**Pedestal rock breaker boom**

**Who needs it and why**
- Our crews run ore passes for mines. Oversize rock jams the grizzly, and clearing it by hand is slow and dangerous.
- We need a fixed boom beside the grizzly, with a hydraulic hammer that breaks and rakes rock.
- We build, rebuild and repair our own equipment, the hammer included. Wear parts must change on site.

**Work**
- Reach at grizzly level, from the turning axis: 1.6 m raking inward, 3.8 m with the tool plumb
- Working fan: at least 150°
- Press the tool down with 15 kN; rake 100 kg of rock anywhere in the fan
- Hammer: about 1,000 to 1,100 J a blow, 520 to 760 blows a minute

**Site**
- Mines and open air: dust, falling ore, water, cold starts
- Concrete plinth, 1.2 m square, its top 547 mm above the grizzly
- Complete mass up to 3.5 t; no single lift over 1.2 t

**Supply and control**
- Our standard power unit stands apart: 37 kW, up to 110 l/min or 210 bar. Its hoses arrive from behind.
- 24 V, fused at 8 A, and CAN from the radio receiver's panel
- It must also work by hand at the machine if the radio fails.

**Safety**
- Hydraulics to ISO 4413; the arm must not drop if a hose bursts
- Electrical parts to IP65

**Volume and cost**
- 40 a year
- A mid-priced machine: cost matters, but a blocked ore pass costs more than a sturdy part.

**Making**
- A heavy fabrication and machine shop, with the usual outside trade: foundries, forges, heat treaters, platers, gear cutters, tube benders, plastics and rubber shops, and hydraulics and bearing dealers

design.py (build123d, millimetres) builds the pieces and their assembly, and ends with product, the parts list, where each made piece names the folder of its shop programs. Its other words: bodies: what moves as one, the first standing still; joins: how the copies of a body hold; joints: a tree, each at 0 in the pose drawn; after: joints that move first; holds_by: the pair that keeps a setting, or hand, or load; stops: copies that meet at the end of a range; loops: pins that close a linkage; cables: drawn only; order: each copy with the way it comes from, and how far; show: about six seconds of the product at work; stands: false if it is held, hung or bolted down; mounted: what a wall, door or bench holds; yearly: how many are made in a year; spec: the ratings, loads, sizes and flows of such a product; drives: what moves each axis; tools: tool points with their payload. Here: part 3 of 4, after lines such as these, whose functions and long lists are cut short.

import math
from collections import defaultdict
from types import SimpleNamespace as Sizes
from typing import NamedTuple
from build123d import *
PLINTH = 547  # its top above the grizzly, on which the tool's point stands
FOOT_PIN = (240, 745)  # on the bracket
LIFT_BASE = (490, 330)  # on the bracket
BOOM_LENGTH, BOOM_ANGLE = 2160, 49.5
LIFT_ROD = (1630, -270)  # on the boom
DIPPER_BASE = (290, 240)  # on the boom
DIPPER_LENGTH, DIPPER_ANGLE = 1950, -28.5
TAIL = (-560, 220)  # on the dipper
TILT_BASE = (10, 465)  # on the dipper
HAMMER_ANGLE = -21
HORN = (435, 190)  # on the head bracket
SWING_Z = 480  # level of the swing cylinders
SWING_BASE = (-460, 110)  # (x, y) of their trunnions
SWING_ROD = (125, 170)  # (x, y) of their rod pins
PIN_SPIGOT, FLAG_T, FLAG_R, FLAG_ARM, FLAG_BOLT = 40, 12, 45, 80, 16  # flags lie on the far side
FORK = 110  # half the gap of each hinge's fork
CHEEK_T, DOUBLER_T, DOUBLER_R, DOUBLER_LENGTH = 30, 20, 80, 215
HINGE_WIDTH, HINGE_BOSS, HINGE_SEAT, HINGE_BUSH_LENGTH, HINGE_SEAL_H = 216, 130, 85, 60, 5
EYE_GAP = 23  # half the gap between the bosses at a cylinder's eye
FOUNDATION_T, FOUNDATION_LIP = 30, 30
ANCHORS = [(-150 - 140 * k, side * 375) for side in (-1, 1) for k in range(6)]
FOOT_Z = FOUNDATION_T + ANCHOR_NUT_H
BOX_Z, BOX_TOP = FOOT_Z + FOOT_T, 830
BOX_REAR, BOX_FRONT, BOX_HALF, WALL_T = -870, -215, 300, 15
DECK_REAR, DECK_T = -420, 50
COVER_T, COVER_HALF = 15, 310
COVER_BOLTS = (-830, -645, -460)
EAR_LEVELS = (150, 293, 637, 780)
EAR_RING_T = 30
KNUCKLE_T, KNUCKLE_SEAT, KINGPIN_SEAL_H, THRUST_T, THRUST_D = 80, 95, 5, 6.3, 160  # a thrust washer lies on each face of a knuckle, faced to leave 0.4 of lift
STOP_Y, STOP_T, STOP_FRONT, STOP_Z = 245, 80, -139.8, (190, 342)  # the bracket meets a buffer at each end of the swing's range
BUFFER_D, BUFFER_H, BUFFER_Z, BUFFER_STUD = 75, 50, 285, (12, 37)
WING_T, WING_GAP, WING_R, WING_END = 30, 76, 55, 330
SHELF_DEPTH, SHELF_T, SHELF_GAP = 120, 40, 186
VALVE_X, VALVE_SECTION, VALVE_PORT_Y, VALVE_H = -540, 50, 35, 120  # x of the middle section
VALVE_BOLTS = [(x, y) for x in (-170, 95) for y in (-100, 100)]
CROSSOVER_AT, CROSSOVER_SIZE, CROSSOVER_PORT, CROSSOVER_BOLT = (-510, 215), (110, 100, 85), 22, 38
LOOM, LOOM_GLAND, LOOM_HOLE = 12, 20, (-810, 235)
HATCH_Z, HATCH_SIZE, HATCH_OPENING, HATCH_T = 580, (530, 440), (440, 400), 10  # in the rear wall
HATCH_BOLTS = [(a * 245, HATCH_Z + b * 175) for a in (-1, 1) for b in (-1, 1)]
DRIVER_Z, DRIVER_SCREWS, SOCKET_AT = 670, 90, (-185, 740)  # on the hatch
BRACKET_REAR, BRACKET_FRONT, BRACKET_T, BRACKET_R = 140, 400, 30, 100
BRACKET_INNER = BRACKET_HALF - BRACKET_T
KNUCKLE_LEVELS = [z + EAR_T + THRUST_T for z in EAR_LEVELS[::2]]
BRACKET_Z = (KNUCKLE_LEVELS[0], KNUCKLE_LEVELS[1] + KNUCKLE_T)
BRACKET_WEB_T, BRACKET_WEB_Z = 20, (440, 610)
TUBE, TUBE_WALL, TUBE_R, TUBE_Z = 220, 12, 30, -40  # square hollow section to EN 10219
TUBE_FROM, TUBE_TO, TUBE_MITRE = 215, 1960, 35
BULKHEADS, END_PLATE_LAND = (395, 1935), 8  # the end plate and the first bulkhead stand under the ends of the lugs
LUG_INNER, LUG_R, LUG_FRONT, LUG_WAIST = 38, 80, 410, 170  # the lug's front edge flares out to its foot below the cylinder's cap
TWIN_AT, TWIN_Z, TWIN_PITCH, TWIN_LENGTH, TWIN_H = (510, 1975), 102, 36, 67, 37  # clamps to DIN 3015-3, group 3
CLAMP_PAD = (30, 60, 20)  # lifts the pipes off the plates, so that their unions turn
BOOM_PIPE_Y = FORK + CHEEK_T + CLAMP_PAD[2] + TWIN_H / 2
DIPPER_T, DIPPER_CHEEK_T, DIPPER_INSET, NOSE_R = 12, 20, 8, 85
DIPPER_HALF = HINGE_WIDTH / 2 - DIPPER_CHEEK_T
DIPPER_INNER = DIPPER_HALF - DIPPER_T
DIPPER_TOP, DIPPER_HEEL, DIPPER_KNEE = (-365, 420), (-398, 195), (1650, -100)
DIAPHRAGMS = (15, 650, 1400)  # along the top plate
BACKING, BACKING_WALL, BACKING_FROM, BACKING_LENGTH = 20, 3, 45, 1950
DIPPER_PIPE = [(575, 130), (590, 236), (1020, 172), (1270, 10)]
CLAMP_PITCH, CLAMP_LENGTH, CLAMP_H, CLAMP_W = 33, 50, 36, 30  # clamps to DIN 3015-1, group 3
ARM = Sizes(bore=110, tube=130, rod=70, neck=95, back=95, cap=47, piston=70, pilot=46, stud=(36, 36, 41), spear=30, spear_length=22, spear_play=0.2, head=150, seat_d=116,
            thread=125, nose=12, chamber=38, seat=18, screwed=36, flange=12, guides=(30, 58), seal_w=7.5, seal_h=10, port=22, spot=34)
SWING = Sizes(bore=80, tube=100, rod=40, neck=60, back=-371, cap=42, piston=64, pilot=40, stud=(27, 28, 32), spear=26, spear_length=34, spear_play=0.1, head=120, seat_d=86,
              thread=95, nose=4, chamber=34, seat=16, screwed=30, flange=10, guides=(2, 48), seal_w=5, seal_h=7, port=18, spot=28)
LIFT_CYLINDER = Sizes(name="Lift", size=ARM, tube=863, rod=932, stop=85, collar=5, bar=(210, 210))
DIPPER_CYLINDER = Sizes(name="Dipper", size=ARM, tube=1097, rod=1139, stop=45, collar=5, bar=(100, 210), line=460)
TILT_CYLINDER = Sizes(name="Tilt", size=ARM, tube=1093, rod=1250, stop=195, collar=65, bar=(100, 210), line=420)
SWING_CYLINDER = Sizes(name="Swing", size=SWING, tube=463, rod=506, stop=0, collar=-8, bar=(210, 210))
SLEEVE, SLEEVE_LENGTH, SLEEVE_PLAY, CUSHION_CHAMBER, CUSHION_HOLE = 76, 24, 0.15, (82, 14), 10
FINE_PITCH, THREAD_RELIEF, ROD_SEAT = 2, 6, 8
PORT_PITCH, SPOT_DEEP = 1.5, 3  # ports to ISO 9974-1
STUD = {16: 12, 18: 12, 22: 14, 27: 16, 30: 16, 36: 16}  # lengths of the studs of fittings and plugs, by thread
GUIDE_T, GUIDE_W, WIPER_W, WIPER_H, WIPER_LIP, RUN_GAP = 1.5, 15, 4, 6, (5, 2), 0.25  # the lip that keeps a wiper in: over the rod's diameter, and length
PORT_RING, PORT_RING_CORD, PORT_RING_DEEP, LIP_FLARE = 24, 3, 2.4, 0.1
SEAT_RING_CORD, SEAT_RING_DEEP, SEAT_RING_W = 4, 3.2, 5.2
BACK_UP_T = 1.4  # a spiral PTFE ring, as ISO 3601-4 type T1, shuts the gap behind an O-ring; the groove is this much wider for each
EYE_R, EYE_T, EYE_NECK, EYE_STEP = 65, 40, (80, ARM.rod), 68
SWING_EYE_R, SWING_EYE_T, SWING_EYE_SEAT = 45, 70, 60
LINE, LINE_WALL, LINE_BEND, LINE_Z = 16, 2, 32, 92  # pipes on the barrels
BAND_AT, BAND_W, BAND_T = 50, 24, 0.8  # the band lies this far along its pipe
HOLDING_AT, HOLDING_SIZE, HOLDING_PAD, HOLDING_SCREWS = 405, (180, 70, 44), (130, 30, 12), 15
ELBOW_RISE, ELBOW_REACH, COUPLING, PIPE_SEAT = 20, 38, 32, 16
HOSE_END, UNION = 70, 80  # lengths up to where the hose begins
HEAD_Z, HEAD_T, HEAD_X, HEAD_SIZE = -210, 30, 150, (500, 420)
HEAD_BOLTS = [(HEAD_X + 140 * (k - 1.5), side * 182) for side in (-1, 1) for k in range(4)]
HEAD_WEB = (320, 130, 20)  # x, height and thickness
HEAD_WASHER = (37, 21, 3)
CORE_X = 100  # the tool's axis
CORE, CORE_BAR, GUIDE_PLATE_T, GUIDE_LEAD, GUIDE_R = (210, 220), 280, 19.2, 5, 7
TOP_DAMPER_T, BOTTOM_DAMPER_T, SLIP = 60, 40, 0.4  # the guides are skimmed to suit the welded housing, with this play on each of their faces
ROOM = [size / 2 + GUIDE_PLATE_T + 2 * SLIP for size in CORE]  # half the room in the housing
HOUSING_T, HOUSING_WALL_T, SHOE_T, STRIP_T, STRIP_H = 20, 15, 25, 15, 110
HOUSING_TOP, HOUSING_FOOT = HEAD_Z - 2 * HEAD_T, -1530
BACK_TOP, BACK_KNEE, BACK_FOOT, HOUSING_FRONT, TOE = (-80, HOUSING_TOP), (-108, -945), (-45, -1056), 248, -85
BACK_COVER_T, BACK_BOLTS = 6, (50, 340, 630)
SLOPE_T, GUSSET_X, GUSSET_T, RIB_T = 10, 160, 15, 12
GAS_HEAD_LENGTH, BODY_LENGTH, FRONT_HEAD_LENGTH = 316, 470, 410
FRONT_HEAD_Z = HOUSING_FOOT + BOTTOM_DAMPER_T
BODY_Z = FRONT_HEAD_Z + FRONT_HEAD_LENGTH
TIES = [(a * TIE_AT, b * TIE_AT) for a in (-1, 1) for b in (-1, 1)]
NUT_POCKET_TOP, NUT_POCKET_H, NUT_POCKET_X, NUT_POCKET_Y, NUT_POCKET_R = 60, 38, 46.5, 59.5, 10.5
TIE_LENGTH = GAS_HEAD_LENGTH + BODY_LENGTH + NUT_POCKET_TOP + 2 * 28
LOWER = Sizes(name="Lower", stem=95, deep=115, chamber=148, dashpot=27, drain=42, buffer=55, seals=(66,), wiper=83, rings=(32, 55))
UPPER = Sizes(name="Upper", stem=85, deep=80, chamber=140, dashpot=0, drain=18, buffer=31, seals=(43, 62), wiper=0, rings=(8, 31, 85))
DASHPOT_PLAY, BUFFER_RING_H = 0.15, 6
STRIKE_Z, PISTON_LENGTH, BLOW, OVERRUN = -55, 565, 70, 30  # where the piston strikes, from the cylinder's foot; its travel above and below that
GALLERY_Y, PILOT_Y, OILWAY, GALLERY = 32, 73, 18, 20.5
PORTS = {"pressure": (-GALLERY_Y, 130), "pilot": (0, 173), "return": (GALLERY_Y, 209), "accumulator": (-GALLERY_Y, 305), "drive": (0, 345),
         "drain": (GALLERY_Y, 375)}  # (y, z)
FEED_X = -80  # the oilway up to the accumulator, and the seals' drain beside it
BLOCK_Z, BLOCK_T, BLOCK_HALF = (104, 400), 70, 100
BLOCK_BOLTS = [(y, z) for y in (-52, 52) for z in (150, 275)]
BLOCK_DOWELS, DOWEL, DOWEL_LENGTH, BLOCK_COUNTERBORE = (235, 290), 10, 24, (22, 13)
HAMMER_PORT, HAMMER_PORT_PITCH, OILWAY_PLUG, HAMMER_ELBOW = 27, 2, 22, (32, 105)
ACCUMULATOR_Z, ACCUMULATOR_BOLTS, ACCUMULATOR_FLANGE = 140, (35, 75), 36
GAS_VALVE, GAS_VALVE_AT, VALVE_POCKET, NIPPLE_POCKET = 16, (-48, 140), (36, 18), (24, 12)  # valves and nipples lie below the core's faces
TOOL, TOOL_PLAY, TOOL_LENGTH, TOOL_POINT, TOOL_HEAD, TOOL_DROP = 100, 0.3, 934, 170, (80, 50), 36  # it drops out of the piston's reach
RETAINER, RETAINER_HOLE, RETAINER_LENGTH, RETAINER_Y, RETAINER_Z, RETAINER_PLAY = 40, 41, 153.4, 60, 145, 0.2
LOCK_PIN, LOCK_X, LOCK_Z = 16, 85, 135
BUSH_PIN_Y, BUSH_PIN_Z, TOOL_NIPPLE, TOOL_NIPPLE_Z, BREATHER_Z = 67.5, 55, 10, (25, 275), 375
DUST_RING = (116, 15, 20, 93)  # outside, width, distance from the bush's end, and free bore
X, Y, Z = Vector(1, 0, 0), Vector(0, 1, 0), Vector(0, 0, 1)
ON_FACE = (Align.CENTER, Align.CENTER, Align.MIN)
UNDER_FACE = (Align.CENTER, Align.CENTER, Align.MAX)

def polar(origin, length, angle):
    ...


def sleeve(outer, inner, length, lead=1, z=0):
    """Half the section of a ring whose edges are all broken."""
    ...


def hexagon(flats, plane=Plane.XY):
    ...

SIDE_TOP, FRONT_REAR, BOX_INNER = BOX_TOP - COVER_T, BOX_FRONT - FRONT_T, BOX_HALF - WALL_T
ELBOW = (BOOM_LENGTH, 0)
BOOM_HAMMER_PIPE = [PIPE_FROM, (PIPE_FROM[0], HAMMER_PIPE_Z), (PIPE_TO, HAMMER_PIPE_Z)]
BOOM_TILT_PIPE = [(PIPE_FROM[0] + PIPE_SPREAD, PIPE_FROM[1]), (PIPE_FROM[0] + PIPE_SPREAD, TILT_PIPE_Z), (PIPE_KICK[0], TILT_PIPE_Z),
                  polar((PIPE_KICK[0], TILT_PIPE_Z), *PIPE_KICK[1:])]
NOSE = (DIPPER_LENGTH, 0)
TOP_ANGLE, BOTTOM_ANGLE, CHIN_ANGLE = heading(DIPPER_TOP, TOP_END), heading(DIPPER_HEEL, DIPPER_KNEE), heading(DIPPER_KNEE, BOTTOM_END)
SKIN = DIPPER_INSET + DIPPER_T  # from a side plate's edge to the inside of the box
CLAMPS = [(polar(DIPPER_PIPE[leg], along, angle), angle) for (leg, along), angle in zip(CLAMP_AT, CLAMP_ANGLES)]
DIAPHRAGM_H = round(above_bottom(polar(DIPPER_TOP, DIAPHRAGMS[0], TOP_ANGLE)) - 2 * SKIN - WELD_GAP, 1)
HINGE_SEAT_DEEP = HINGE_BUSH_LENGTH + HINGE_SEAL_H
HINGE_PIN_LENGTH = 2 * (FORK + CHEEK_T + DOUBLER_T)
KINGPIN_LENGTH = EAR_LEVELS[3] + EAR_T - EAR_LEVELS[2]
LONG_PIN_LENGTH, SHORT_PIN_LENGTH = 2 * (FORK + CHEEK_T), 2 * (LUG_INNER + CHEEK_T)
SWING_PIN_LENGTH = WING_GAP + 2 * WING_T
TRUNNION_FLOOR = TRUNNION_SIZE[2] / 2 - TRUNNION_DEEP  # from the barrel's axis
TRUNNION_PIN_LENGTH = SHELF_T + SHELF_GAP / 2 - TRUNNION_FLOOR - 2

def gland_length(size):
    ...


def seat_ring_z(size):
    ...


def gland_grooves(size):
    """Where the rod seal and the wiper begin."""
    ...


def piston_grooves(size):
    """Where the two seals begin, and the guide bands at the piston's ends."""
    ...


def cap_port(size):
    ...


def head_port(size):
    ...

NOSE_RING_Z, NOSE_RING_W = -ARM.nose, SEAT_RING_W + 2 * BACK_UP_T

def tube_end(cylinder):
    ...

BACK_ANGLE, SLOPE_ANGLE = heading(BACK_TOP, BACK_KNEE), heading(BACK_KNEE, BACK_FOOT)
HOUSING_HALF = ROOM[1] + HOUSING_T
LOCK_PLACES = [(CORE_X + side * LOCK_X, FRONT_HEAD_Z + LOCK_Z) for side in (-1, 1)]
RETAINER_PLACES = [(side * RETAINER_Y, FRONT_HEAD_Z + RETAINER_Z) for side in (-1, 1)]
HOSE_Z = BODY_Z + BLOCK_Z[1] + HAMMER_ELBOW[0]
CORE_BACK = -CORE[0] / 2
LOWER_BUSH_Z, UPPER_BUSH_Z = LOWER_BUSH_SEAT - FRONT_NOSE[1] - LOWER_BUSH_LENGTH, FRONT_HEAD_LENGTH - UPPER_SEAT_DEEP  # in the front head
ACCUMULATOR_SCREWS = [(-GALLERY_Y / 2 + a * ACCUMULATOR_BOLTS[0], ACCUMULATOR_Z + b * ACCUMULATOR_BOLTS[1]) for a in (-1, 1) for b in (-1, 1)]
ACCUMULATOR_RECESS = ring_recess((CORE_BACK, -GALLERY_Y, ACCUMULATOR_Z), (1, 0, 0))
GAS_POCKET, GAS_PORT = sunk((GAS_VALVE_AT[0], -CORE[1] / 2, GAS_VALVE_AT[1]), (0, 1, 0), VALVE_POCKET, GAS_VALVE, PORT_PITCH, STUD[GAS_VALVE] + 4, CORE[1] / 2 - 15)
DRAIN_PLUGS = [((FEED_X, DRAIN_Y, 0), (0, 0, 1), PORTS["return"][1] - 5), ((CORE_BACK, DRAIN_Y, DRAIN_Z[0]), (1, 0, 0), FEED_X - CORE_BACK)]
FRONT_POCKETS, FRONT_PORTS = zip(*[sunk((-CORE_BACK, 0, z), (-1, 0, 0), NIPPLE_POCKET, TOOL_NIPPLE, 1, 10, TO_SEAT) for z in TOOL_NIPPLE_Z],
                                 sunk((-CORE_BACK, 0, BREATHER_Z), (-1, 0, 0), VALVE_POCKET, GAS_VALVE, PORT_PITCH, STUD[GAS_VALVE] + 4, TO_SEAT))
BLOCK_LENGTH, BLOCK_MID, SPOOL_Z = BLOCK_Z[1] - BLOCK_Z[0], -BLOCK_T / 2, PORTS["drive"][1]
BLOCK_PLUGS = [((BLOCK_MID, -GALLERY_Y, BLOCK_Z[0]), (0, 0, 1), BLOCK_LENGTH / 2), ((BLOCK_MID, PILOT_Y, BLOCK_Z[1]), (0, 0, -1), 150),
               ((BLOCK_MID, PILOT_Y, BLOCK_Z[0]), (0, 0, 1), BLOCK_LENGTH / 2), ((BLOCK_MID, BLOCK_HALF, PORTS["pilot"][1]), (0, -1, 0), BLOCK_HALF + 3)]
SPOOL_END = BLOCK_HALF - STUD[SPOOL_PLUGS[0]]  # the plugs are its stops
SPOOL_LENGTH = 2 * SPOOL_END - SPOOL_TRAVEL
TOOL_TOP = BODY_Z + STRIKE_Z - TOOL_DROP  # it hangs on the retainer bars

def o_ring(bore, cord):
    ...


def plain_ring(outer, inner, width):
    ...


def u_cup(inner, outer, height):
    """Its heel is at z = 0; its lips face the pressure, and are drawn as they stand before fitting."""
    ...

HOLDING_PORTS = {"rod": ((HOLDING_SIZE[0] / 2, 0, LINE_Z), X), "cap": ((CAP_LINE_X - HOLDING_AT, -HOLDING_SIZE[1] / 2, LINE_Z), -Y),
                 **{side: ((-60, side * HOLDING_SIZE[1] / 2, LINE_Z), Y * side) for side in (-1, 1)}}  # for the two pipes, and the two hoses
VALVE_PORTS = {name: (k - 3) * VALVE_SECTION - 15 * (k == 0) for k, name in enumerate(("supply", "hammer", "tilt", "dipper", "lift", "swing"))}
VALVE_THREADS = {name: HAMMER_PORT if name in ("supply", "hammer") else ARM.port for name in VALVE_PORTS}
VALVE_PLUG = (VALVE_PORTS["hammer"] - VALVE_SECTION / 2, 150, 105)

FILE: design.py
def make_valve_bank():
    with BuildPart() as bank:
        with Locations(*[(x, 0, 0) for x, _ in VALVE_BOLTS[::2]]):
            Box(36, 230, 12, align=ON_FACE)  # feet
        with Locations((-5, 0, 12)):
            Box(410, 130, 66, align=ON_FACE)  # inlet and end plates, and the tie rods' length
        for name, x in VALVE_PORTS.items():
            with Locations((x, 0, 12)):
                Box(76 if name == "supply" else VALVE_SECTION - 2, 140, VALVE_H - 12, align=ON_FACE)
            with Locations((x, -VALVE_PORT_Y, VALVE_H), (x, VALVE_PORT_Y, VALVE_H)):
                Hole(VALVE_THREADS[name] / 2, STUD[VALVE_THREADS[name]] + 4)
            if name != "supply":
                with Locations((x, 115, 95)):
                    Box(VALVE_SECTION - 6, 90, 50)  # solenoids and their plug
                with Locations((x, -100, 90)):
                    Box(VALVE_SECTION - 12, 60, 44)  # lever housing
                with Locations(Plane((x, -115, 108), z_dir=(0, -0.3, 1))):
                    Cylinder(4, 80, align=ON_FACE)
                    with Locations((0, 0, 70)):
                        Cylinder(10, 35, align=ON_FACE)
        with Locations(*[(x, y, 12) for x, y in VALVE_BOLTS]):
            Hole(5.5, 12)
    return bank.part


CROSSOVER_OUTLETS = {(end, side): (end * CROSSOVER_SIZE[0] / 2, side * CROSSOVER_PORT, 25 - CROSSOVER_SIZE[2]) for end in (-1, 1) for side in (-1, 1)}


def make_crossover_valve():  # hangs under the top cover
    with BuildPart() as valve:
        Box(*CROSSOVER_SIZE, align=UNDER_FACE)
        with GridLocations(0, 2 * CROSSOVER_BOLT, 1, 2):
            Hole(4, 16)
        with GridLocations(2 * CROSSOVER_PORT, 0, 2, 1):
            Hole(ARM.port / 2, STUD[ARM.port] + 4)
        with Locations(*[Plane(at, z_dir=X * end) for (end, _), at in CROSSOVER_OUTLETS.items()]):
            Hole(SWING.port / 2, STUD[SWING.port] + 4)
    return valve.part


DRIVER_H, DRIVER_PLUG = 40, (95, 35, 22)


def make_valve_driver():
    with BuildPart() as box:
        Box(2 * DRIVER_SCREWS + 20, 40, 4, align=ON_FACE)
        with BuildSketch():
            RectangleRounded(150, 120, 10)
        extrude(amount=DRIVER_H)
        with Locations(*[Plane((side * DRIVER_PLUG[0], *DRIVER_PLUG[1:]), z_dir=X * side) for side in (-1, 1)]):
            Cylinder(11, 20, align=UNDER_FACE)  # keyed plugs
        with GridLocations(2 * DRIVER_SCREWS, 0, 2, 1):
            Hole(3.3)
    return box.part


def make_control_socket():
    with BuildPart() as socket:
        Cylinder(8, HATCH_T, align=UNDER_FACE)
        extrude(hexagon(20), 5)
        Cylinder(7.5, 18, align=ON_FACE)
        with Locations((0, 0, 18)):
            Hole(6, 9)
    return socket.part


def make_accumulator():
    """Lies on the gas head's back, in the gas head's own frame."""
    centre = Plane((CORE_BACK, -GALLERY_Y / 2, ACCUMULATOR_Z), x_dir=Y, z_dir=-X)
    ears = [Plane((CORE_BACK, y, z), z_dir=-X) for y, z in ACCUMULATOR_SCREWS]
    with BuildPart() as accumulator:
        with Locations(centre):
            Cylinder(82, ACCUMULATOR_FLANGE, align=ON_FACE)
            with Locations((0, 0, ACCUMULATOR_FLANGE)):
                Cone(58, 36, 24, align=ON_FACE)  # domed cover
                Cylinder(11, 32, align=ON_FACE)  # gas plug
                with Locations(*[polar((0, 0), 70, start + turn) for start in (0, 180) for turn in (-36, -18, 0, 18, 36, 90)]):
                    Cylinder(8, 10, align=ON_FACE)  # the cover's screws
        with Locations(*ears):
            Cylinder(15, ACCUMULATOR_FLANGE, align=ON_FACE)
            Hole(6.5)
        with Locations(Plane((CORE_BACK, -GALLERY_Y, ACCUMULATOR_Z), z_dir=X)):
            Hole(OILWAY / 2, 20)
    return accumulator.part


def make_loom_gland():
    with BuildPart() as gland:
        Cylinder(LOOM_GLAND / 2, 7, align=UNDER_FACE)
        extrude(hexagon(24), 16)
        Cylinder(11, 24, align=ON_FACE)
        fillet(gland.edges().sort_by(Axis.Z)[-1], 4)
        Hole(LOOM / 2)
    return gland.part


def make_gas_valve():
    with BuildPart() as valve:
        Cylinder(GAS_VALVE / 2, STUD[GAS_VALVE], align=UNDER_FACE)
        extrude(hexagon(22), 10)
        Cylinder(7, 16, align=ON_FACE)
    return valve.part

def make_breather():
    with BuildPart() as valve:
        Cylinder(GAS_VALVE / 2, STUD[GAS_VALVE], align=UNDER_FACE)
        extrude(hexagon(22), 10)
        Cylinder(9, 15, align=ON_FACE)  # filter cap
        Hole(3)
    return valve.part


def make_locking_pin():
    with BuildPart() as spring_pin:
        revolve(sleeve(LOCK_PIN, 10, 200, z=-100))
        Box(LOCK_PIN, 2, 200, align=(Align.MIN, Align.CENTER, Align.CENTER), mode=Mode.SUBTRACT)
    return spring_pin.part


# ================================================================ where each copy goes, what holds it, and in which order
PLACES, BODIES, JOINS, ORDER, CABLES = defaultdict(list), defaultdict(list), [], [], []
SIDES = (-1, 1)  # near and far


def link(point, angle):
    """A frame in the arm's plane, its x at that angle above level."""
    return Pos(point[0], 0, point[1]) * Rot(0, -angle, 0)


def aim(at, z_dir, x_dir=None):
    return Plane(at, x_dir=x_dir, z_dir=z_dir).location


def lengthwise(side, inner, thickness):
    """A plate in the arm's plane, with its inner face that far from the middle."""
    return aim(Y * (inner + thickness if side > 0 else -inner), -Y, X)


def crosswise(x, z=0):
    return aim((x, 0, z), X, Y)


def spot(frame, point=(0, 0, 0)):
    return (frame * Pos(point)).position


def way(frame, direction):
    return spot(frame, direction) - frame.position


def numbers(vector):
    return [round(value, 4) for value in vector]


BASE = Pos(0, 0, PLINTH)
BOOM = BASE * link(FOOT_PIN, BOOM_ANGLE)
ELBOW_PIN = polar(FOOT_PIN, BOOM_LENGTH, BOOM_ANGLE)
DIPPER = BASE * link(ELBOW_PIN, DIPPER_ANGLE)
HAMMER = BASE * link(polar(ELBOW_PIN, DIPPER_LENGTH, DIPPER_ANGLE), HAMMER_ANGLE)
FRAMES = {"base": BASE, "bracket": BASE, "boom": BOOM, "dipper": DIPPER, "hammer": HAMMER}


def on(body, point, y=0):
    """A place on a link."""
    return body, spot(FRAMES[body], (point[0], y, point[1]))


class Stage:
    """A sub-assembly that is built on the bench. Places and directions are given in its frame."""

    def __init__(self, name, body, frame=None, steps=None):
        self.name, self.body, self.frame = name, body, FRAMES[body] if frame is None else frame
        self.steps = [] if steps is None else steps

    def copy(self, piece, place, body=None):
        PLACES[piece].append(self.frame * place)
        BODIES[body or self.body].append(name := f"{piece}-{len(PLACES[piece])}")
        return name

    def step(self, names, come, travel):
        if come is None:
            how = {}
        elif isinstance(come, str):
            how = {"in_place": come}
        elif isinstance(come, list):
            how = {"path": [numbers(way(self.frame, move)) for move in come]}
        else:
            how = {"from": numbers(way(self.frame, come)), "travel": travel}
        self.steps.append({"put": names, **how})

    def put(self, piece, place=Location(), come=None, travel=250, body=None, **joins):
        name = self.copy(piece, place, body)
        JOINS.extend([name, other, kind] for kind, others in joins.items() for other in ([others] if isinstance(others, str) else others))
        self.step([name], come, travel)
        return name

    def screw(self, piece, at, out, travel=80, x_dir=None, **joins):
        """A screw, nut or fitting that comes in along its own axis."""
        return self.put(piece, aim(at, out, x_dir), out, travel, **joins)

    def take(self, stage, come, travel=400):
        ORDER.append({"group": stage.name, "steps": stage.steps})
        self.step(["@" + stage.name], come, travel)

    def hose_end(self, piece, at, out, length=HOSE_END, x_dir=None, come=None, **joins):
        """Fits the end of a hose, and gives the place where the hose leaves it."""
        self.put(piece, aim(at, out, x_dir), come or out, 20, **joins)
        return self.body, spot(self.frame, Vector(at) + out * length), way(self.frame, out)


def on_machine(body, frame=None):
    """For what is fitted once that body is in its place."""
    return Stage(MAIN.name, body, frame, MAIN.steps)


def weld(copy, *others):
    JOINS.extend([copy, other, "weld"] for other in others)


def cheek(frame, name, piece, side, inner, thickness, bosses=(), doubler=None):
    """A plate gets its bosses and its doubler on the bench, and then goes on the link."""
    stage = Stage(f"{name} {'near' if side < 0 else 'far'}", frame.body)
    plate = stage.put(piece, lengthwise(side, inner, thickness))
    for boss, (x, z) in bosses:
        stage.put(boss, aim((x, side * EYE_GAP, z), Y * side), Y * -side, weld=plate)
    if doubler:
        (x, z), _ = doubler
        boss = stage.put("Fork boss", aim((x, side * inner, z), Y * side), Y * side, weld=plate)
        stage.put("Doubler", link(*doubler) * lengthwise(side, inner + thickness, DOUBLER_T), Y * side, weld=[plate, boss])
    frame.take(stage, Y * side)
    return plate


def hinge_boss(stage, point, plates):
    return stage.put("Hinge boss", link(point, 0) * aim(Y * -HINGE_WIDTH / 2, Y), Y, 300, weld=plates)


def bush_hinge(stage, point, boss):
    for side in SIDES:
        face = link(point, 0) * aim(Y * side * HINGE_WIDTH / 2, Y * side)
        stage.put("Hinge bush", face * Pos(0, 0, -HINGE_SEAT_DEEP), Y * side, 100, press=boss)
        stage.put("Hinge seal", face * Pos(0, 0, -HINGE_SEAL_H), Y * side, 30, press=boss)
        stage.put("Shim", face, Y * side, 30)


def pin_in(piece, body, frame, length, from_flag=False, come=Z):
    """The frame lies at the middle of the pin, with z toward the flag and x along it."""
    stage = Stage(f"{piece.lower()} {len(PLACES[piece]) + 1}", body, frame * Pos(0, 0, -length / 2))
    shaft = stage.put(piece)
    stage.put("Pin flag", Pos(0, 0, length), Z, 30, weld=shaft)
    stage.screw("Grease nipple", *((Z * (length + FLAG_T), Z) if from_flag else ((0, 0, 0), -Z)), 30)
    line = on_machine(body, stage.frame)
    line.take(stage, come, length + 30)
    line.screw("Flag bolt, thread lock", (FLAG_ARM, 0, length + FLAG_T), Z, 40)


def arm_pin(piece, body, point, length, flag_angle):
    pin_in(piece, body, FRAMES[body] * link(point, flag_angle) * aim((0, 0, 0), Y, X), length)


PISTON_STUDS = {"Lift": "Piston stud, thread lock", "Dipper": "Piston stud, thread lock", "Tilt": "Long piston stud, thread lock", "Swing": "Swing piston stud, thread lock"}


def build_cylinder(cylinder, name, base, end):
    """Builds a cylinder between two pins, each (body, place), with x along its rod."""
    size, arm = cylinder.size, cylinder.size is ARM
    kind, span = "Arm cylinder" if arm else "Swing cylinder", end[1] - base[1]
    frame = Plane(base[1], x_dir=span, z_dir=span.cross(Y) if arm else Z).location
    FRAMES[f"{name} barrel"], axis, length = frame, Y if arm else Z, span.length

    def along(x, z_dir=X, port_side=Z):
        return aim(X * x, z_dir, port_side)

    def fit_eye(stage, x, toward, to):
        thickness = EYE_NECK[1] if arm else SWING_EYE_T
        return stage.put(f"{kind} eye", aim(X * x - axis * thickness / 2, axis, toward), -toward, weld=to)

    def fit_bearing(stage, x, eye, pin_body):
        if arm:
            rings = [stage.copy(f"Eye bearing {ring} ring", aim(X * x, axis), body) for ring, body in (("outer", None), ("inner", pin_body))]
            stage.step(rings, axis, 80)
            JOINS.append([rings[0], eye, "press"])
        else:
            stage.put("Swing eye bush", Pos(x, 0, -SWING_EYE_T / 2), axis, 100, press=eye)

    barrel, mouth = Stage(f"{name} cylinder", f"{name} barrel"), tube_end(cylinder)
    tube = barrel.put(f"{cylinder.name} cylinder barrel", along(size.back + size.cap))
    if not arm:
        trunnion = barrel.put("Trunnion", Location(), X, mouth + 80, weld=tube)
    cap = barrel.put(f"{kind} cap", along(size.back, X, -Z if cylinder is LIFT_CYLINDER else Z), -X, weld=tube)
    barrel.put(f"{kind} head", along(mouth), X, weld=tube)
    if cylinder is LIFT_CYLINDER:
        barrel.put("Valve pad", Pos(HOLDING_AT, 0, size.tube / 2), Z, weld=tube)
    if arm:
        fit_bearing(barrel, 0, fit_eye(barrel, 0, X, cap), base[0])
    else:
        for out in (Z, -Z):
            barrel.put("Trunnion bush", aim(out * TRUNNION_FLOOR, out), out, 60, press=trunnion)

    gland = Stage(f"{name} gland", barrel.body, frame * along(mouth))
    gland_body = gland.put(f"{kind} gland")
    seal, wiper_z = gland_grooves(size)
    for z in size.guides:
        gland.put(f"{kind} rod guide", Pos(0, 0, z), "wound")
    gland.put(f"{kind} rod seal", aim(Z * (seal + size.seal_h + 1), -Z), Z, 80, press=gland_body)
    gland.put(f"{kind} wiper", Pos(0, 0, wiper_z), Z, 40, press=gland_body)
    gland.put(f"{kind} gland ring", Pos(0, 0, seat_ring_z(size) + SEAT_RING_W / 2), -Z, 80, press=gland_body)
    gland.put(f"{kind} back-up ring", Pos(0, 0, seat_ring_z(size) + SEAT_RING_W), "wound")
    if arm:
        gland.put("Cushion ring", Pos(0, 0, NOSE_RING_Z + NOSE_RING_W / 2), -Z, 30, press=gland_body)
        for z in (0, NOSE_RING_W - BACK_UP_T):
            gland.put("Cushion back-up ring", Pos(0, 0, NOSE_RING_Z + z), "wound")

    foot = length - size.neck - cylinder.rod
    front = foot - cylinder.collar  # the piston's face
    piston = Stage(f"{name} piston", f"{name} rod", frame * along(front - size.piston))
    piston_body = piston.put(f"{kind} piston")
    seals, guides = piston_grooves(size)
    piston.put(f"{kind} piston seal", aim(Z * (seals[0] + size.seal_h + 1), -Z), -Z, 70, press=piston_body)
    piston.put(f"{kind} piston seal", Pos(0, 0, seals[1]), Z, 50, press=piston_body)
    for z in guides:
        piston.put(f"{kind} piston guide", Pos(0, 0, z), "wound")

    rod = Stage(f"{name} rod", f"{name} rod", frame)
    bar = rod.put(f"{cylinder.name} cylinder rod", along(foot))
    fit_bearing(rod, length, fit_eye(rod, length, -X, bar), end[0])
    rod.take(gland, -X, mouth + gland_length(size) - foot + 20)
    rod.screw(PISTON_STUDS[cylinder.name], X * (front - ROD_SEAT - size.stud[1]), -X)
    if cylinder.stop:
        rod.put(f"{cylinder.name} stop tube", along(front), -X, cylinder.stop + SLEEVE_LENGTH + 60)
    rod.take(piston, -X, 60)  # tightened to 250 kN, on the swing cylinders to 130 kN
    barrel.take(rod, X, mouth + gland_length(size) - front + size.piston + size.spear_length + 20)  # the gland is screwed home with thread lock

    cap_face = Vector(size.back + cap_port(size)[0].at[2], 0, size.tube / 2 - SPOT_DEEP)
    head_face = Vector(mouth + head_port(size)[0].at[2], 0, size.head / 2 - SPOT_DEEP)
    if not arm:
        MAIN.take(barrel, -way(frame, X), length + 500)  # through the hatch
        hoses = [on_machine(barrel.body).hose_end("Swing hose end", face, Z, come=[Z * 130, X * (-200 - face.X), Z * 300]) for face in (cap_face, head_face)]
    else:
        head_elbow = barrel.screw("Port elbow", head_face, Z, 30, -X)
        line_end = head_face.X - ELBOW_REACH + PIPE_SEAT
        line = barrel.put(f"{cylinder.name} rod line", aim((line_end, 0, LINE_Z), -X), -X, 30, crimp=head_elbow)
        if cylinder is LIFT_CYLINDER:
            valve = Stage("holding valve", barrel.body, frame * Pos(HOLDING_AT, 0, 0))
            valve.put("Holding valve")
            couplings = [valve.screw("Stud coupling", *HOLDING_PORTS[port_name], 30) for port_name in ("rod", "cap")]
            barrel.take(valve, [X * -25, Z * 60])
            JOINS.append([couplings[0], line, "crimp"])
            for side in SIDES:
                barrel.screw("Holding valve screw, thread lock", (HOLDING_AT + side * HOLDING_SCREWS, 0, size.tube / 2 + HOLDING_PAD[2] + HOLDING_SIZE[2]), Z)
            cap_elbow = barrel.screw("Port elbow", (cap_face.X, 0, -cap_face.Z), -Z, 30, -Y)
            barrel.put("Lift cap line", Location(), -Y, 100, crimp=[couplings[1], cap_elbow])
            hoses = [barrel.hose_end("Hose end", X * HOLDING_AT + HOLDING_PORTS[side][0], Y * side) for side in SIDES]
        else:
            barrel.put("Pipe saddle", along(cylinder.line + BAND_AT), [X * -80, Z * 60])
            barrel.put("Barrel band", along(cylinder.line + BAND_AT), "wound", clamp=[tube, line])
            hoses = [barrel.hose_end("Rod line valve", (cylinder.line, 0, LINE_Z), -X, UNION, crimp=line), barrel.hose_end("Cap port valve", cap_face, Z)]
    return Sizes(name=name, size=size, stage=barrel, base=base, end=end, axis=axis, up=way(frame, Z), hoses=hoses, bar=cylinder.bar, mouth=mouth, tube=tube, piston=piston_body)


def build_base():
    base = Stage("base", "base")
    foot = base.put("Foot plate", Pos(0, 0, FOOT_Z))
    front = base.put("Base front", crosswise(FRONT_REAR), Z, weld=foot)
    rear = base.put("Base rear", crosswise(BOX_REAR), Z, weld=foot)
    sides = [base.put("Base side", lengthwise(side, BOX_INNER, WALL_T), Y * side, weld=[foot, front, rear]) for side in SIDES]
    for z in (SWING_Z - SHELF_GAP / 2 - SHELF_T, SWING_Z + SHELF_GAP / 2):
        base.put("Cylinder shelf", aim((SWING_BASE[0], 0, z), Z, Y), Z, BOX_TOP - z, weld=sides)
    base.put("Deck", Pos(0, 0, BOX_TOP - DECK_T), Z, weld=[front, *sides])
    ears = [base.put("Swing ear", Pos(0, 0, z), X, weld=front) for z in EAR_LEVELS]
    base.put("Ear ring", Pos(0, 0, EAR_LEVELS[0] - EAR_RING_T), X, weld=ears[0])
    for side in SIDES:
        base.put("Swing stop", lengthwise(side, STOP_Y - STOP_T / 2, STOP_T), X, weld=front)
    for side in SIDES:
        base.screw("Buffer", (STOP_FRONT, side * STOP_Y, BUFFER_Z), X)
    return base


def build_bracket():
    bracket = Stage("bracket", "bracket")
    back = bracket.put("Bracket back", crosswise(BRACKET_REAR, BRACKET_Z[0]))
    sides = [cheek(bracket, "bracket side", "Bracket side", side, BRACKET_INNER, BRACKET_T, [("Bracket boss", LIFT_BASE)]) for side in SIDES]
    weld(back, *sides)
    boss = hinge_boss(bracket, FOOT_PIN, sides)
    bracket.put("Bracket web", crosswise(BRACKET_FRONT - BRACKET_WEB_T - 30, BRACKET_WEB_Z[0]), X, weld=sides)
    knuckles = [bracket.put("Knuckle", Pos(0, 0, z), -X, weld=[back, *sides]) for z in KNUCKLE_LEVELS]
    for side, plate in zip(SIDES, sides):
        for z in (SWING_Z - (WING_GAP + WING_T) / 2, SWING_Z + (WING_GAP + WING_T) / 2):
            bracket.put("Wing", aim(Z * (z - side * WING_T / 2), Z * side, X), Y * side, weld=plate)
    for z, knuckle in zip(KNUCKLE_LEVELS, knuckles):
        bracket.put("Kingpin bush", Pos(0, 0, z + KINGPIN_SEAL_H), Z, 100, press=knuckle)
        for side in SIDES:
            bracket.put("Kingpin seal", aim(Z * (z + KNUCKLE_T / 2 + side * (KNUCKLE_T / 2 - KINGPIN_SEAL_H)), Z * side), Z * side, 30, press=knuckle)
    bush_hinge(bracket, FOOT_PIN, boss)
    return bracket


def pipe_ends(stage, tube, points, y, flats=None):
    """Puts a union on each end of a pipe."""
    ends = []
    for end, before in ((points[0], points[1]), (points[-1], points[-2])):
        out = Vector(end[0] - before[0], 0, end[1] - before[1]).normalized()
        ends.append(stage.hose_end("Pipe union", (end[0], y, end[1]), out, UNION, flats or out.cross(Y), crimp=tube))
    return ends


def build_boom():
    boom = Stage("boom", "boom")
    tube = boom.put("Boom tube", Pos(0, 0, TUBE_Z))
    for x, come in zip(BULKHEADS, (-X, X)):
        boom.put("Bulkhead", crosswise(x, TUBE_Z), come, 400, weld=tube)
    mitre = link((TUBE_FROM, TUBE_Z), TUBE_MITRE)
    boom.put("Boom end plate", mitre * crosswise(-TUBE_WALL), way(mitre, -X), weld=tube)
    for side in SIDES:
        weld(tube, cheek(boom, "boom lug", "Boom lug", side, LUG_INNER, CHEEK_T, [("Lug boss", DIPPER_BASE)]))
        cheeks = (cheek(boom, "foot cheek", "Foot cheek", side, FORK, CHEEK_T, doubler=((0, 0), FOOT_FLAG)),
                  cheek(boom, "head cheek", "Head cheek", side, FORK, CHEEK_T, [("Cheek boss", LIFT_ROD)], (ELBOW, ELBOW_FLAG)))
        weld(tube, *cheeks)
        for x, plate in zip(TWIN_AT, cheeks):
            boom.put("Clamp pad", aim((x, side * (FORK + CHEEK_T), TWIN_Z), Y * side, X), Y * side, weld=plate)
    return boom


def pipe_boom(boom):
    ends = {}
    for side in SIDES:
        y, out = side * BOOM_PIPE_Y, Y * side
        inner = [boom.put("Twin clamp half", aim((x, y, TWIN_Z), -out, X), out) for x in TWIN_AT]
        pipes = [boom.put(piece, aim(Y * y, -Y, X), out, clamp=inner) for piece in ("Boom hammer pipe", "Boom tilt pipe")]
        for x in TWIN_AT:
            boom.put("Twin clamp half", aim((x, y, TWIN_Z), out, X), out, clamp=pipes)
            boom.screw("Twin clamp screw, thread lock", (x, y + side * TWIN_H / 2, TWIN_Z), out)
        for name, tube_, points in zip(("hammer", "tilt"), pipes, (BOOM_HAMMER_PIPE, BOOM_TILT_PIPE)):
            ends[name, side] = pipe_ends(boom, tube_, points, y)
    return ends


def build_dipper():
    dipper = Stage("dipper", "dipper")
    floor, roof = link(DIPPER_HEEL, BOTTOM_ANGLE) * Pos(0, 0, SKIN), link(DIPPER_TOP, TOP_ANGLE) * Pos(0, 0, -SKIN)
    up = way(floor, Z)
    bottom = dipper.put("Dipper bottom", floor * Pos(0, 0, -DIPPER_T))
    sides = [dipper.put("Dipper side", lengthwise(side, DIPPER_INNER, DIPPER_T), Y * side, weld=bottom) for side in SIDES]
    for side, leg, plate in zip(SIDES, (Y, Z), sides):
        dipper.put("Backing bar", floor * aim((BACKING_FROM, side * DIPPER_INNER, 0), X, leg), up, 300, weld=plate)
    for x in DIAPHRAGMS:
        dipper.put("Diaphragm", floor * crosswise(x, DIAPHRAGM_H / 2), up, weld=[bottom, *sides])
    for side, leg, plate in zip(SIDES, (-Z, -Y), sides):
        dipper.put("Backing bar", roof * aim((BACKING_FROM, side * DIPPER_INNER, 0), X, leg), up, weld=plate)
    dipper.put("Dipper top", roof, up, weld=sides)
    nose = hinge_boss(dipper, NOSE, sides)
    cheeks = [cheek(dipper, "dipper cheek", "Dipper cheek", side, DIPPER_HALF, DIPPER_CHEEK_T, [("Dipper boss", TAIL), ("Dipper boss", TILT_BASE)]) for side in SIDES]
    for plate, side_plate in zip(cheeks, sides):
        weld(plate, side_plate)
    elbow_boss = hinge_boss(dipper, (0, 0), cheeks)
    dipper.put("Saddle", link((0, 0), BOTTOM_ANGLE) * crosswise(-DIPPER_CHEEK_T / 2, HINGE_BOSS / 2), -way(floor, X), weld=[elbow_boss, bottom])
    for side, plate in zip(SIDES, sides):
        for at in CLAMPS:
            dipper.put("Clamp pad", link(*at) * aim(Y * side * DIPPER_HALF, Y * side, X), Y * side, weld=plate)
    bush_hinge(dipper, (0, 0), elbow_boss)
    bush_hinge(dipper, NOSE, nose)
    ends = {}
    for side in SIDES:
        y, out = side * (DIPPER_HALF + CLAMP_PAD[2] + CLAMP_H / 2), Y * side
        inner = [dipper.put("Clamp half", link(*at) * aim(Y * y, -out, X), out) for at in CLAMPS]
        tube = dipper.put("Dipper pipe", aim(Y * y, -Y, X), out, clamp=inner)
        for at in CLAMPS:
            dipper.put("Clamp half", link(*at) * aim(Y * y, out, X), out, clamp=tube)
            for z in (-CLAMP_PITCH / 2, CLAMP_PITCH / 2):
                dipper.screw("Clamp screw, thread lock", spot(link(*at), (0, y + side * CLAMP_H / 2, z)), out)
        ends[side] = pipe_ends(dipper, tube, DIPPER_PIPE, y, Y)
    return dipper, ends


def build_core():
    """Closed and tested on the bench, it goes into its housing as one unit."""
    core = Stage("hammer core", "hammer", HAMMER * Pos(CORE_X, 0, BODY_Z))
    front = Stage("front head", "hammer", HAMMER * Pos(CORE_X, 0, FRONT_HEAD_Z))
    head = front.put("Front head")
    front.put("Upper tool bush", Pos(0, 0, UPPER_BUSH_Z), Z, press=head)
    front.put("Lower tool bush", Pos(0, 0, LOWER_BUSH_Z), -Z, press=head)
    front.put("Locking pin", aim((0, BUSH_PIN_Y, BUSH_PIN_Z), X, Z), X, 300, press=head)
    front.put("Dust ring", Pos(0, 0, LOWER_BUSH_Z + DUST_RING[2]), -Z, 60)
    for piece, hole in zip(("Tool nipple", "Tool nipple", "Breather"), FRONT_PORTS):
        front.screw(piece, hole.at, X)

    def carrier(end, z, out):
        stage = Stage(f"{end.name.lower()} seal carrier", "hammer", core.frame * aim(Z * z, out))
        body = stage.put(f"{end.name} seal carrier")
        stage.put(f"{end.name} buffer ring", aim(Z * (end.buffer + BUFFER_RING_H + 0.3), -Z), -Z, 80, press=body)
        for k, at in enumerate(end.seals):  # a second one faces the gas
            stage.put(f"{end.name} stem seal", Pos(0, 0, at) if k else aim(Z * (at + ARM.seal_h + 1), -Z), Z, 80, press=body)
        if end.wiper:
            stage.put("Stem wiper", Pos(0, 0, end.wiper), Z, 60, press=body)
        for k, at in enumerate(end.rings):
            stage.put("Carrier ring", Pos(0, 0, at + SEAT_RING_W / 2), Z if k else -Z, 90, press=body)
        core.take(stage, out, 200)

    cylinder = core.put("Hammer cylinder")
    for at, along, _ in DRAIN_PLUGS:
        core.screw("Drain plug", Vector(at) + along, -Vector(along), 30)
    for z in BLOCK_DOWELS:
        core.put("Dowel", aim((CORE_BACK + DOWEL_LENGTH / 2 + 2, 0, z), -X), -X, 40, press=cylinder)
    core.put("Hammer piston", Pos(0, 0, STRIKE_Z - OVERRUN), Z, 580, body="hammer piston")
    carrier(LOWER, LOWER.deep, -Z)
    carrier(UPPER, BODY_LENGTH - UPPER.deep, Z)
    core.take(front, -Z, 100)
    core.put("Port ring", Pos(FEED_X, -GALLERY_Y, BODY_LENGTH + PORT_RING_DEEP / 2), Z, 60)
    core.put("Gas head", Pos(0, 0, BODY_LENGTH), Z, 100)
    core.put("Port ring", aim(Vector(ACCUMULATOR_RECESS.at) + (PORT_RING_DEEP / 2, 0, BODY_LENGTH), X), -X, 30)
    for x, y in TIES:
        core.put("Tie rod nut, thread lock", aim((x, y, -NUT_POCKET_TOP), -Z, Y), Y * math.copysign(1, y), 80)
        core.put("Tie rod", Pos(x, y, (BODY_LENGTH + GAS_HEAD_LENGTH - NUT_POCKET_TOP - TIE_LENGTH) / 2), Z, TIE_LENGTH + 20)
        core.screw("Tie rod nut, thread lock", (x, y, BODY_LENGTH + GAS_HEAD_LENGTH), Z, 40)
    core.take(build_valve_block(), -X, 60)
    for y, z in BLOCK_BOLTS:
        core.screw("Valve block screw, thread lock", (CORE_BACK - BLOCK_T + BLOCK_COUNTERBORE[1], y, z), -X, 120)
    core.put("Accumulator", Pos(0, 0, BODY_LENGTH), -X)
    for y, z in ACCUMULATOR_SCREWS:
        core.screw("Accumulator screw, thread lock", (CORE_BACK - ACCUMULATOR_FLANGE, y, BODY_LENGTH + z), -X, 120)
    core.screw("Gas valve", Vector(GAS_PORT.at) + Z * BODY_LENGTH, -Y)
    return core


def build_valve_block():
    block = Stage("valve block", "hammer", HAMMER * Pos(CORE_X + CORE_BACK, 0, BODY_Z))
    block.put("Valve block")
    block.put("Spool", aim((BLOCK_MID, SPOOL_END - SPOOL_LENGTH, SPOOL_Z), Y, Z), Y, 200, body="spool")
    for side, plug in zip(SIDES, ("Small spool plug", "Large spool plug")):
        block.screw(plug, (BLOCK_MID, side * BLOCK_HALF, SPOOL_Z), Y * side, 30)
    for at, along, _ in BLOCK_PLUGS:
        block.screw("Oilway plug", at, -Vector(along), 30)
    for y, z in PORTS.values():
        block.put("Port ring", aim((-PORT_RING_DEEP / 2, y, z), X), X, 30)
    return block


def build_hammer():
    hammer = Stage("hammer", "hammer")
    front = hammer.put("Housing front", crosswise(CORE_X + ROOM[0]))
    sides = [hammer.put("Housing side", lengthwise(side, ROOM[1], HOUSING_T), Y * side, weld=front) for side in SIDES]
    back = hammer.put("Housing back", crosswise(CORE_X - ROOM[0] - HOUSING_WALL_T), -X, weld=sides)
    hammer.put("Housing slope", link(BACK_KNEE, SLOPE_ANGLE) * Pos(math.dist(BACK_KNEE, BACK_FOOT) / 2, 0, -SLOPE_T), -X, weld=sides)
    flange = hammer.put("Housing flange", Pos(0, 0, HOUSING_TOP), Z, weld=[front, *sides])
    shoe = hammer.put("Shoe", Pos(0, 0, HOUSING_FOOT - SHOE_T), -Z, weld=[front, back, *sides])
    for side, plate in zip(SIDES, sides):
        hammer.put("Wear strip", lengthwise(side, HOUSING_HALF, STRIP_T), Y * side, weld=[plate, shoe])
        hammer.put("Housing rib", lengthwise(side, HOUSING_HALF, RIB_T), Y * side, weld=plate)
        hammer.put("Gusset", aim((GUSSET_X - side * GUSSET_T / 2, side * HOUSING_HALF, HOUSING_TOP), X * side, Y * side), Y * side, weld=[plate, flange])
    depth = HEAD_Z - HOUSING_FOOT
    hammer.put("Bottom damper", Pos(CORE_X, 0, HOUSING_FOOT), Z, depth)
    hammer.put("Back guide", crosswise(CORE_X - ROOM[0] + SLIP), Z, depth)
    for side in SIDES:
        hammer.put("Side guide", lengthwise(side, CORE[1] / 2 + SLIP, GUIDE_PLATE_T), Z, depth)
    hammer.put("Front guide", crosswise(CORE_X + CORE[0] / 2 + SLIP), Z, depth)
    hammer.take(build_core(), Z, depth + 80)
    for side in SIDES:
        hammer.put("Hammer elbow", aim((CORE_X + CORE_BACK + BLOCK_MID, side * GALLERY_Y, BODY_Z + BLOCK_Z[1]), Z, -X), [Z * 25, X * -200])
    cover = link(BACK_TOP, BACK_ANGLE) * Pos(0, 0, -BACK_COVER_T)
    hammer.put("Back cover", cover, -X)
    for along in BACK_BOLTS:
        for side in SIDES:
            hammer.screw("Cover bolt, thread lock", spot(cover, (along, side * (HOUSING_HALF - HOUSING_T / 2), 0)), way(cover, -Z))

    head = Stage("head bracket", "hammer")
    plate = head.put("Head plate", Pos(0, 0, HEAD_Z - HEAD_T))
    ears = [cheek(head, "head ear", "Head ear", side, FORK, CHEEK_T, [("Cheek boss", HORN)], ((0, 0), WRIST_FLAG)) for side in SIDES]
    weld(plate, *ears)
    head.put("Head web", crosswise(HEAD_WEB[0], HEAD_Z), X, weld=[plate, *ears])
    hammer.put("Top damper", Pos(CORE_X, 0, HEAD_Z - HEAD_T - TOP_DAMPER_T), Z, 100)  # lies on the gas head; the head bolts squeeze the dampers by 6 mm
    hammer.take(head, Z)
    for x, y in HEAD_BOLTS:
        hammer.screw("Head washer", (x, y, HEAD_Z), Z, 20)
        hammer.screw("Head bolt", (x, y, HEAD_Z + HEAD_WASHER[2]), Z, 110, Y)
        hammer.screw("Head washer", (x, y, HOUSING_TOP), -Z, 50)
        hammer.screw("Head nut", (x, y, HOUSING_TOP - HEAD_WASHER[2]), -Z, 50, Y)

    hammer.put("Tool", Pos(CORE_X, 0, TOOL_TOP - TOOL_LENGTH), -Z, 520, body="tool")
    for y, z in RETAINER_PLACES:
        hammer.put("Retainer bar", aim((CORE_X - RETAINER_LENGTH / 2, y, z), X), X)
    for x, z in LOCK_PLACES:
        hammer.put("Locking pin", aim((x, 0, z), Y, Z), -Y, 300, press="Front head-1")
    ends = {side: (*on("hammer", (CORE_X + CORE_BACK + BLOCK_MID - HAMMER_ELBOW[1], HOSE_Z), side * GALLERY_Y), way(HAMMER, -X)) for side in SIDES}
    return hammer, ends


def hose(d, start, *stations, finish="black rubber"):
    """From a fitting, through places on the links, to another fitting."""
    *via, end = stations
    points = [start[1], *(place[1] for place in via), end[1]]
    ways = [((b - a).normalized() + (c - b).normalized()).normalized() for a, b, c in zip(points, points[1:], points[2:])]
    run = [start, *((*place, direction) for place, direction in zip(via, ways)), (*end[:2], -end[2])]
    CABLES.append({"d": d, "finish": finish, "through": [[body, numbers(point), numbers(direction)] for body, point, direction in run]})


FOOT_FLAG, ELBOW_FLAG, WRIST_FLAG = 13, 208, -18
MAIN = Stage("machine", "base")
MAIN.put("Foundation plate")
for anchor in ANCHORS:
    MAIN.put("Anchor stud", Pos(*anchor), Z, 60)
    MAIN.screw("Anchor nut", (*anchor, FOUNDATION_T), Z, 120)
MAIN.take(build_base(), Z, 150)
for anchor in ANCHORS:
    MAIN.screw("Anchor nut", (*anchor, BOX_Z), Z, 60)

# swing
for level in KNUCKLE_LEVELS:
    MAIN.put("Thrust washer", Pos(0, 0, level - THRUST_T), X)
MAIN.take(build_bracket(), X)
for level in KNUCKLE_LEVELS:
    MAIN.put("Thrust washer", Pos(0, 0, level + KNUCKLE_T), Y)
for level, come in zip(EAR_LEVELS[::2], ([Z * 222, Y * 400], Z)):  # the lower one goes in from the side, between the inner ears
    pin_in("Kingpin", "base", BASE * aim(Z * (level + KINGPIN_LENGTH / 2), Z, -X), KINGPIN_LENGTH, True, come)

SWINGS = [build_cylinder(SWING_CYLINDER, f"{name} swing", on("base", (SWING_BASE[0], SWING_Z), side * SWING_BASE[1]), on("bracket", (SWING_ROD[0], SWING_Z), side * SWING_ROD[1]))
          for side, name in zip(SIDES, ("near", "far"))]
for side, unit in zip(SIDES, SWINGS):
    for out in (-Z, Z):
        pin_in("Trunnion pin", "base", aim(unit.base[1] + out * (SHELF_GAP / 2 + SHELF_T - TRUNNION_PIN_LENGTH / 2), out, Y * side), TRUNNION_PIN_LENGTH, True)
    pin_in("Swing pin", "bracket", aim(unit.end[1], Z, X), SWING_PIN_LENGTH)

# valves and their driver
SHELF = Stage("top cover", "base")
SHELF.put("Top cover", Pos(0, 0, SIDE_TOP))
CROSSOVER = Vector(*CROSSOVER_AT, SIDE_TOP)
SHELF.put("Crossover valve", Pos(CROSSOVER), -Z)
for side in SIDES:
    SHELF.screw("Top cover bolt, thread lock", CROSSOVER + (0, side * CROSSOVER_BOLT, COVER_T), Z)
SHELF.screw("Loom gland", (*LOOM_HOLE, BOX_TOP), Z)
CROSSOVER_IN = {side: SHELF.hose_end("Hose end", CROSSOVER + X * side * CROSSOVER_PORT, Z) for side in SIDES}
CROSSOVER_OUT = {key: SHELF.hose_end("Swing hose end", CROSSOVER + at, X * key[0]) for key, at in CROSSOVER_OUTLETS.items()}
MAIN.take(SHELF, [Z * 2, X * -40, Z * 150])
for side in SIDES:
    for x in COVER_BOLTS:
        MAIN.screw("Top cover bolt, thread lock", (x, side * (BOX_HALF - WALL_T / 2), BOX_TOP), Z)
MAIN.put("Valve bank", Pos(VALVE_X, 0, BOX_TOP), Z)
for x, y in VALVE_BOLTS:
    MAIN.screw("Cover bolt, thread lock", (VALVE_X + x, y, BOX_TOP + 12), Z, 28)
VALVE_OUT = {(name, side): MAIN.hose_end("Large hose end" if VALVE_THREADS[name] == HAMMER_PORT else "Hose end", (VALVE_X + x, side * VALVE_PORT_Y, BOX_TOP + VALVE_H), Z)
             for name, x in VALVE_PORTS.items() for side in SIDES}

HATCH, DRIVER = Stage("hatch", "base"), aim((BOX_REAR, 0, DRIVER_Z), X, Y)
HATCH.put("Hatch", crosswise(BOX_REAR - HATCH_T))
HATCH.put("Valve driver", DRIVER, X)
for side in SIDES:
    HATCH.screw("Driver screw, thread lock", spot(DRIVER, (side * DRIVER_SCREWS, 0, 4)), X)
HATCH.screw("Control socket", (BOX_REAR - HATCH_T, *SOCKET_AT), -X)
MAIN.take(HATCH, -X, 100)
for at in HATCH_BOLTS:
    MAIN.screw("Cover bolt, thread lock", (BOX_REAR - HATCH_T, *at), -X)

# arm
MAIN.take(build_boom(), way(BOOM, X))
arm_pin("Hinge pin", "boom", (0, 0), HINGE_PIN_LENGTH, FOOT_FLAG)
LIFT = build_cylinder(LIFT_CYLINDER, "lift", on("bracket", LIFT_BASE), on("boom", LIFT_ROD))
MAIN.take(LIFT.stage, -LIFT.up, 300)
arm_pin("Cylinder pin", "bracket", LIFT_BASE, HINGE_WIDTH, 180)
arm_pin("Long cylinder pin", "boom", LIFT_ROD, LONG_PIN_LENGTH, 60)
DIPPER_STAGE, DIPPER_PIPES = build_dipper()
MAIN.take(DIPPER_STAGE, way(BOOM, X))
arm_pin("Hinge pin", "boom", ELBOW, HINGE_PIN_LENGTH, ELBOW_FLAG)
CROWD = build_cylinder(DIPPER_CYLINDER, "dipper", on("boom", DIPPER_BASE), on("dipper", TAIL))
MAIN.take(CROWD.stage, CROWD.up)
arm_pin("Short cylinder pin", "boom", DIPPER_BASE, SHORT_PIN_LENGTH, 240)
arm_pin("Cylinder pin", "dipper", TAIL, HINGE_WIDTH, 20)
BOOM_PIPES = pipe_boom(on_machine("boom"))
HAMMER_STAGE, HAMMER_IN = build_hammer()
MAIN.take(HAMMER_STAGE, way(HAMMER, -Z), 250)
arm_pin("Hinge pin", "hammer", (0, 0), HINGE_PIN_LENGTH, WRIST_FLAG)
TILT = build_cylinder(TILT_CYLINDER, "tilt", on("dipper", TILT_BASE), on("hammer", HORN))
MAIN.take(TILT.stage, TILT.up)
arm_pin("Cylinder pin", "dipper", TILT_BASE, HINGE_WIDTH, 190)
arm_pin("Long cylinder pin", "hammer", HORN, LONG_PIN_LENGTH, 225)
CYLINDERS = [*SWINGS, LIFT, CROWD, TILT]

# Compact 280 bar hoses to SAE 100R19: DN19 for the hammer and the supply, DN12 for the arm's cylinders, DN10 for the swing cylinders.
# Each is long enough for its joints' whole ranges at its least bending radius, which is 120, 90 and 65 mm.
DN19, DN12, DN10 = 28, 20, 16
for side in SIDES:
    y, k = side * VALVE_PORT_Y, side > 0
    hose(DN19, VALVE_OUT["hammer", side], on("base", (-640, 1420), y), on("base", (-370, 1705), 2 * y), on("bracket", (-20, 1520), 3.5 * y), BOOM_PIPES["hammer", side][0])
    hose(DN12, VALVE_OUT["tilt", side], on("base", (-575, 1400), 2 * y), on("base", (-300, 1690), 6 * y), on("bracket", (50, 1580), 6.5 * y), BOOM_PIPES["tilt", side][0])
    hose(DN12, VALVE_OUT["lift", side], on("base", (-440, 1310), y), on("base", (-200, 1480), 2.5 * y), on("bracket", (110, 1230), 6.3 * y), on("bracket", (400, 860), 8 * y), LIFT.hoses[k])
    hose(DN19, VALVE_OUT["supply", side], on("base", (-900, 1190), 3 * y), on("base", (-1060, 900), 4 * y), on("base", (-1070, 200), 5 * y),
         (*on("base", (-1270, DN19 / 2), 6 * y), X))
    hose(DN19, BOOM_PIPES["hammer", side][1], on("dipper", (15, 90), side * 195), on("dipper", (205, -10), side * 195), on("dipper", (445, -150), side * 160), DIPPER_PIPES[side][0])
    hose(DN19, DIPPER_PIPES[side][1], on("dipper", (1415, -215), side * 170), on("dipper", (1265, -585), side * 270), on("hammer", (-555, -725), side * 200),
         on("hammer", (-295, -615), side * 60), HAMMER_IN[side])
hose(DN12, BOOM_PIPES["tilt", -1][1], on("dipper", (-245, 200), -175), on("dipper", (-235, 440), -150), on("dipper", (-80, 590), -130), on("tilt barrel", (170, 115), -70), TILT.hoses[0])
hose(DN12, BOOM_PIPES["tilt", 1][1], on("dipper", (-380, 190), 180), on("dipper", (-660, 330), 175), on("dipper", (-720, 490), 170), on("dipper", (-600, 595), 165),
     on("dipper", (-425, 525), 160), on("dipper", (-220, 500), 150), on("dipper", (25, 710), 60), TILT.hoses[1])
hose(DN12, VALVE_OUT["swing", -1], on("base", (-485, 1135), 115), CROSSOVER_IN[-1])
hose(DN12, VALVE_OUT["swing", 1], on("base", (-465, 1120), 105), on("base", (-495, 1065), 220), CROSSOVER_IN[1])
hose(DN12, VALVE_OUT["dipper", -1], on("base", (-510, 1340), -35), on("base", (-260, 1630), -15), on("bracket", (-5, 1410), -45), on("bracket", (145, 1275), -90), on("boom", (430, 340), -95),
     CROWD.hoses[0])
hose(DN12, VALVE_OUT["dipper", 1], on("base", (-525, 1380), 60), on("base", (-310, 1670), 270), on("bracket", (-10, 1570), 240), CROWD.hoses[1])
hose(DN10, CROSSOVER_OUT[-1, -1], on("base", (-750, 785), 125), on("base", (-755, 770), -75), SWINGS[0].hoses[0])
hose(DN10, CROSSOVER_OUT[-1, 1], on("base", (-735, 710), 185), on("base", (-665, 700), 60), on("base", (-390, 725), 70), SWINGS[1].hoses[1])
hose(DN10, CROSSOVER_OUT[1, -1], on("base", (-295, 750), 110), on("base", (-300, 735), -60), SWINGS[0].hoses[1])
hose(DN10, CROSSOVER_OUT[1, 1], on("base", (-275, 705), 240), on("base", (-305, 620), 260), on("base", (-460, 650), 265), on("base", (-630, 665), 205), on("base", (-775, 675), 100),
     SWINGS[1].hoses[0])
hose(8, (*on("base", (BOX_REAR, SOCKET_AT[1]), SOCKET_AT[0]), X), on("base", (-795, 720), -225), on("base", (-785, 660), -190),
     ("base", spot(BASE * DRIVER, (-DRIVER_PLUG[0], *DRIVER_PLUG[1:])), -Y), finish="grey plastic")
hose(LOOM, ("base", spot(BASE * DRIVER, DRIVER_PLUG), Y), on("base", (-825, 670), 185), *(on("base", (LOOM_HOLE[0], BOX_TOP + z), LOOM_HOLE[1]) for z in (-90, -25, 0, 45)),
     on("base", (-765, 935), 190), ("base", spot(BASE * Pos(VALVE_X, 0, BOX_TOP), VALVE_PLUG), -X), finish="grey plastic")


# ================================================================ standard and bought parts at their sizes
def piston_seal(size):
    return u_cup(size.bore - 2 * size.seal_w, size.bore, size.seal_h)


def rod_seal(rod, size=ARM):
    return u_cup(rod, rod + 2 * size.seal_w, size.seal_h)


def buffer_ring(stem):
    return u_cup(stem, stem + 2 * ARM.seal_w, BUFFER_RING_H)


def seat_ring(seat_d):
    return o_ring(seat_d - SEAT_RING_DEEP - SEAT_RING_CORD, SEAT_RING_CORD)


def back_up_ring(seat_d):
    return plain_ring(seat_d, seat_d - 2 * SEAT_RING_DEEP, BACK_UP_T)


def copies(name, shape):
    return [place * shape for place in PLACES[name]]


def male(d, pitch, length=None):
    return [{"male": True, "d": d, "pitch": pitch, "from": [0, 0, 0], "to": [0, 0, -(length or STUD[d])]}]


def female(d, pitch, at, along, length=None):
    return {"male": False, "d": d, "pitch": pitch, "from": numbers(Vector(at)), "to": numbers(Vector(at) + along * (length or STUD[d] + 4))}


def gland_thread(size, is_male):
    start, end = size.chamber + size.seat, gland_length(size) - size.flange
    span = (end - THREAD_RELIEF, start + 3) if is_male else (end, start + THREAD_RELIEF)
    return [{"male": is_male, "d": size.thread, "pitch": FINE_PITCH, "from": [0, 0, span[0]], "to": [0, 0, span[1]]}]


def made(material, finish, *names, **more):
    return {name: {"folder": name.lower().replace(" ", "_"), "material": material, "finish": finish, **more} for name in names}


def bought(what, material, finish, **more):
    return {"bought": what, "material": material, "finish": finish, **more}


def bought_back_up(seat_d):
    return bought(f"spiral back-up ring {seat_d - 2 * SEAT_RING_DEEP:g} x {seat_d} x {BACK_UP_T}, PTFE", "PTFE", "white plastic", flexible=True)


def cylinder_pieces(kind, size):
    rod, bore = size.rod, size.bore
    return {
        **made(S355, BLACK, f"{kind} cap", f"{kind} eye"),
        **made(S355, BLACK, f"{kind} head", threads=gland_thread(size, False)),
        **made("ductile iron", "blackened steel", f"{kind} gland", threads=gland_thread(size, True)),
        **made("steel C45", "steel", f"{kind} piston"),
        f"{kind} rod seal": bought(f"U-cup rod seal {rod} x {rod + 2 * size.seal_w:g} x {size.seal_h}, polyurethane, 400 bar", SEAL, "blue"),
        f"{kind} piston seal": bought(f"U-cup piston seal {bore - 2 * size.seal_w:g} x {bore} x {size.seal_h}, polyurethane, 400 bar", SEAL, "black rubber"),
        f"{kind} wiper": bought(f"snap-in wiper seal {rod} x {rod + 2 * WIPER_W} x {WIPER_H}, polyurethane", SEAL, "blue"),
        f"{kind} gland ring": bought(f"O-ring {size.seat_d - 7} x {SEAT_RING_CORD}, NBR", "rubber NBR", "black rubber"),
        f"{kind} back-up ring": bought_back_up(size.seat_d),
        f"{kind} rod guide": bought(f"guide band {GUIDE_W} x {GUIDE_T} for a {rod} mm rod, phenolic fabric", "phenolic laminate", "brown plastic", flexible=True),
        f"{kind} piston guide": bought(f"guide band {GUIDE_W} x {GUIDE_T} for a {bore} mm bore, phenolic fabric", "phenolic laminate", "brown plastic", flexible=True),
    }


# ================================================================ motion
def swung(unit, pivot, angle):
    """The cylinder's span from pin to pin once its joint has turned by that angle."""
    return (unit.end[1] - pivot).rotate(Axis((0, 0, 0), Z if unit.size is SWING else -Y), angle) + pivot - unit.base[1]
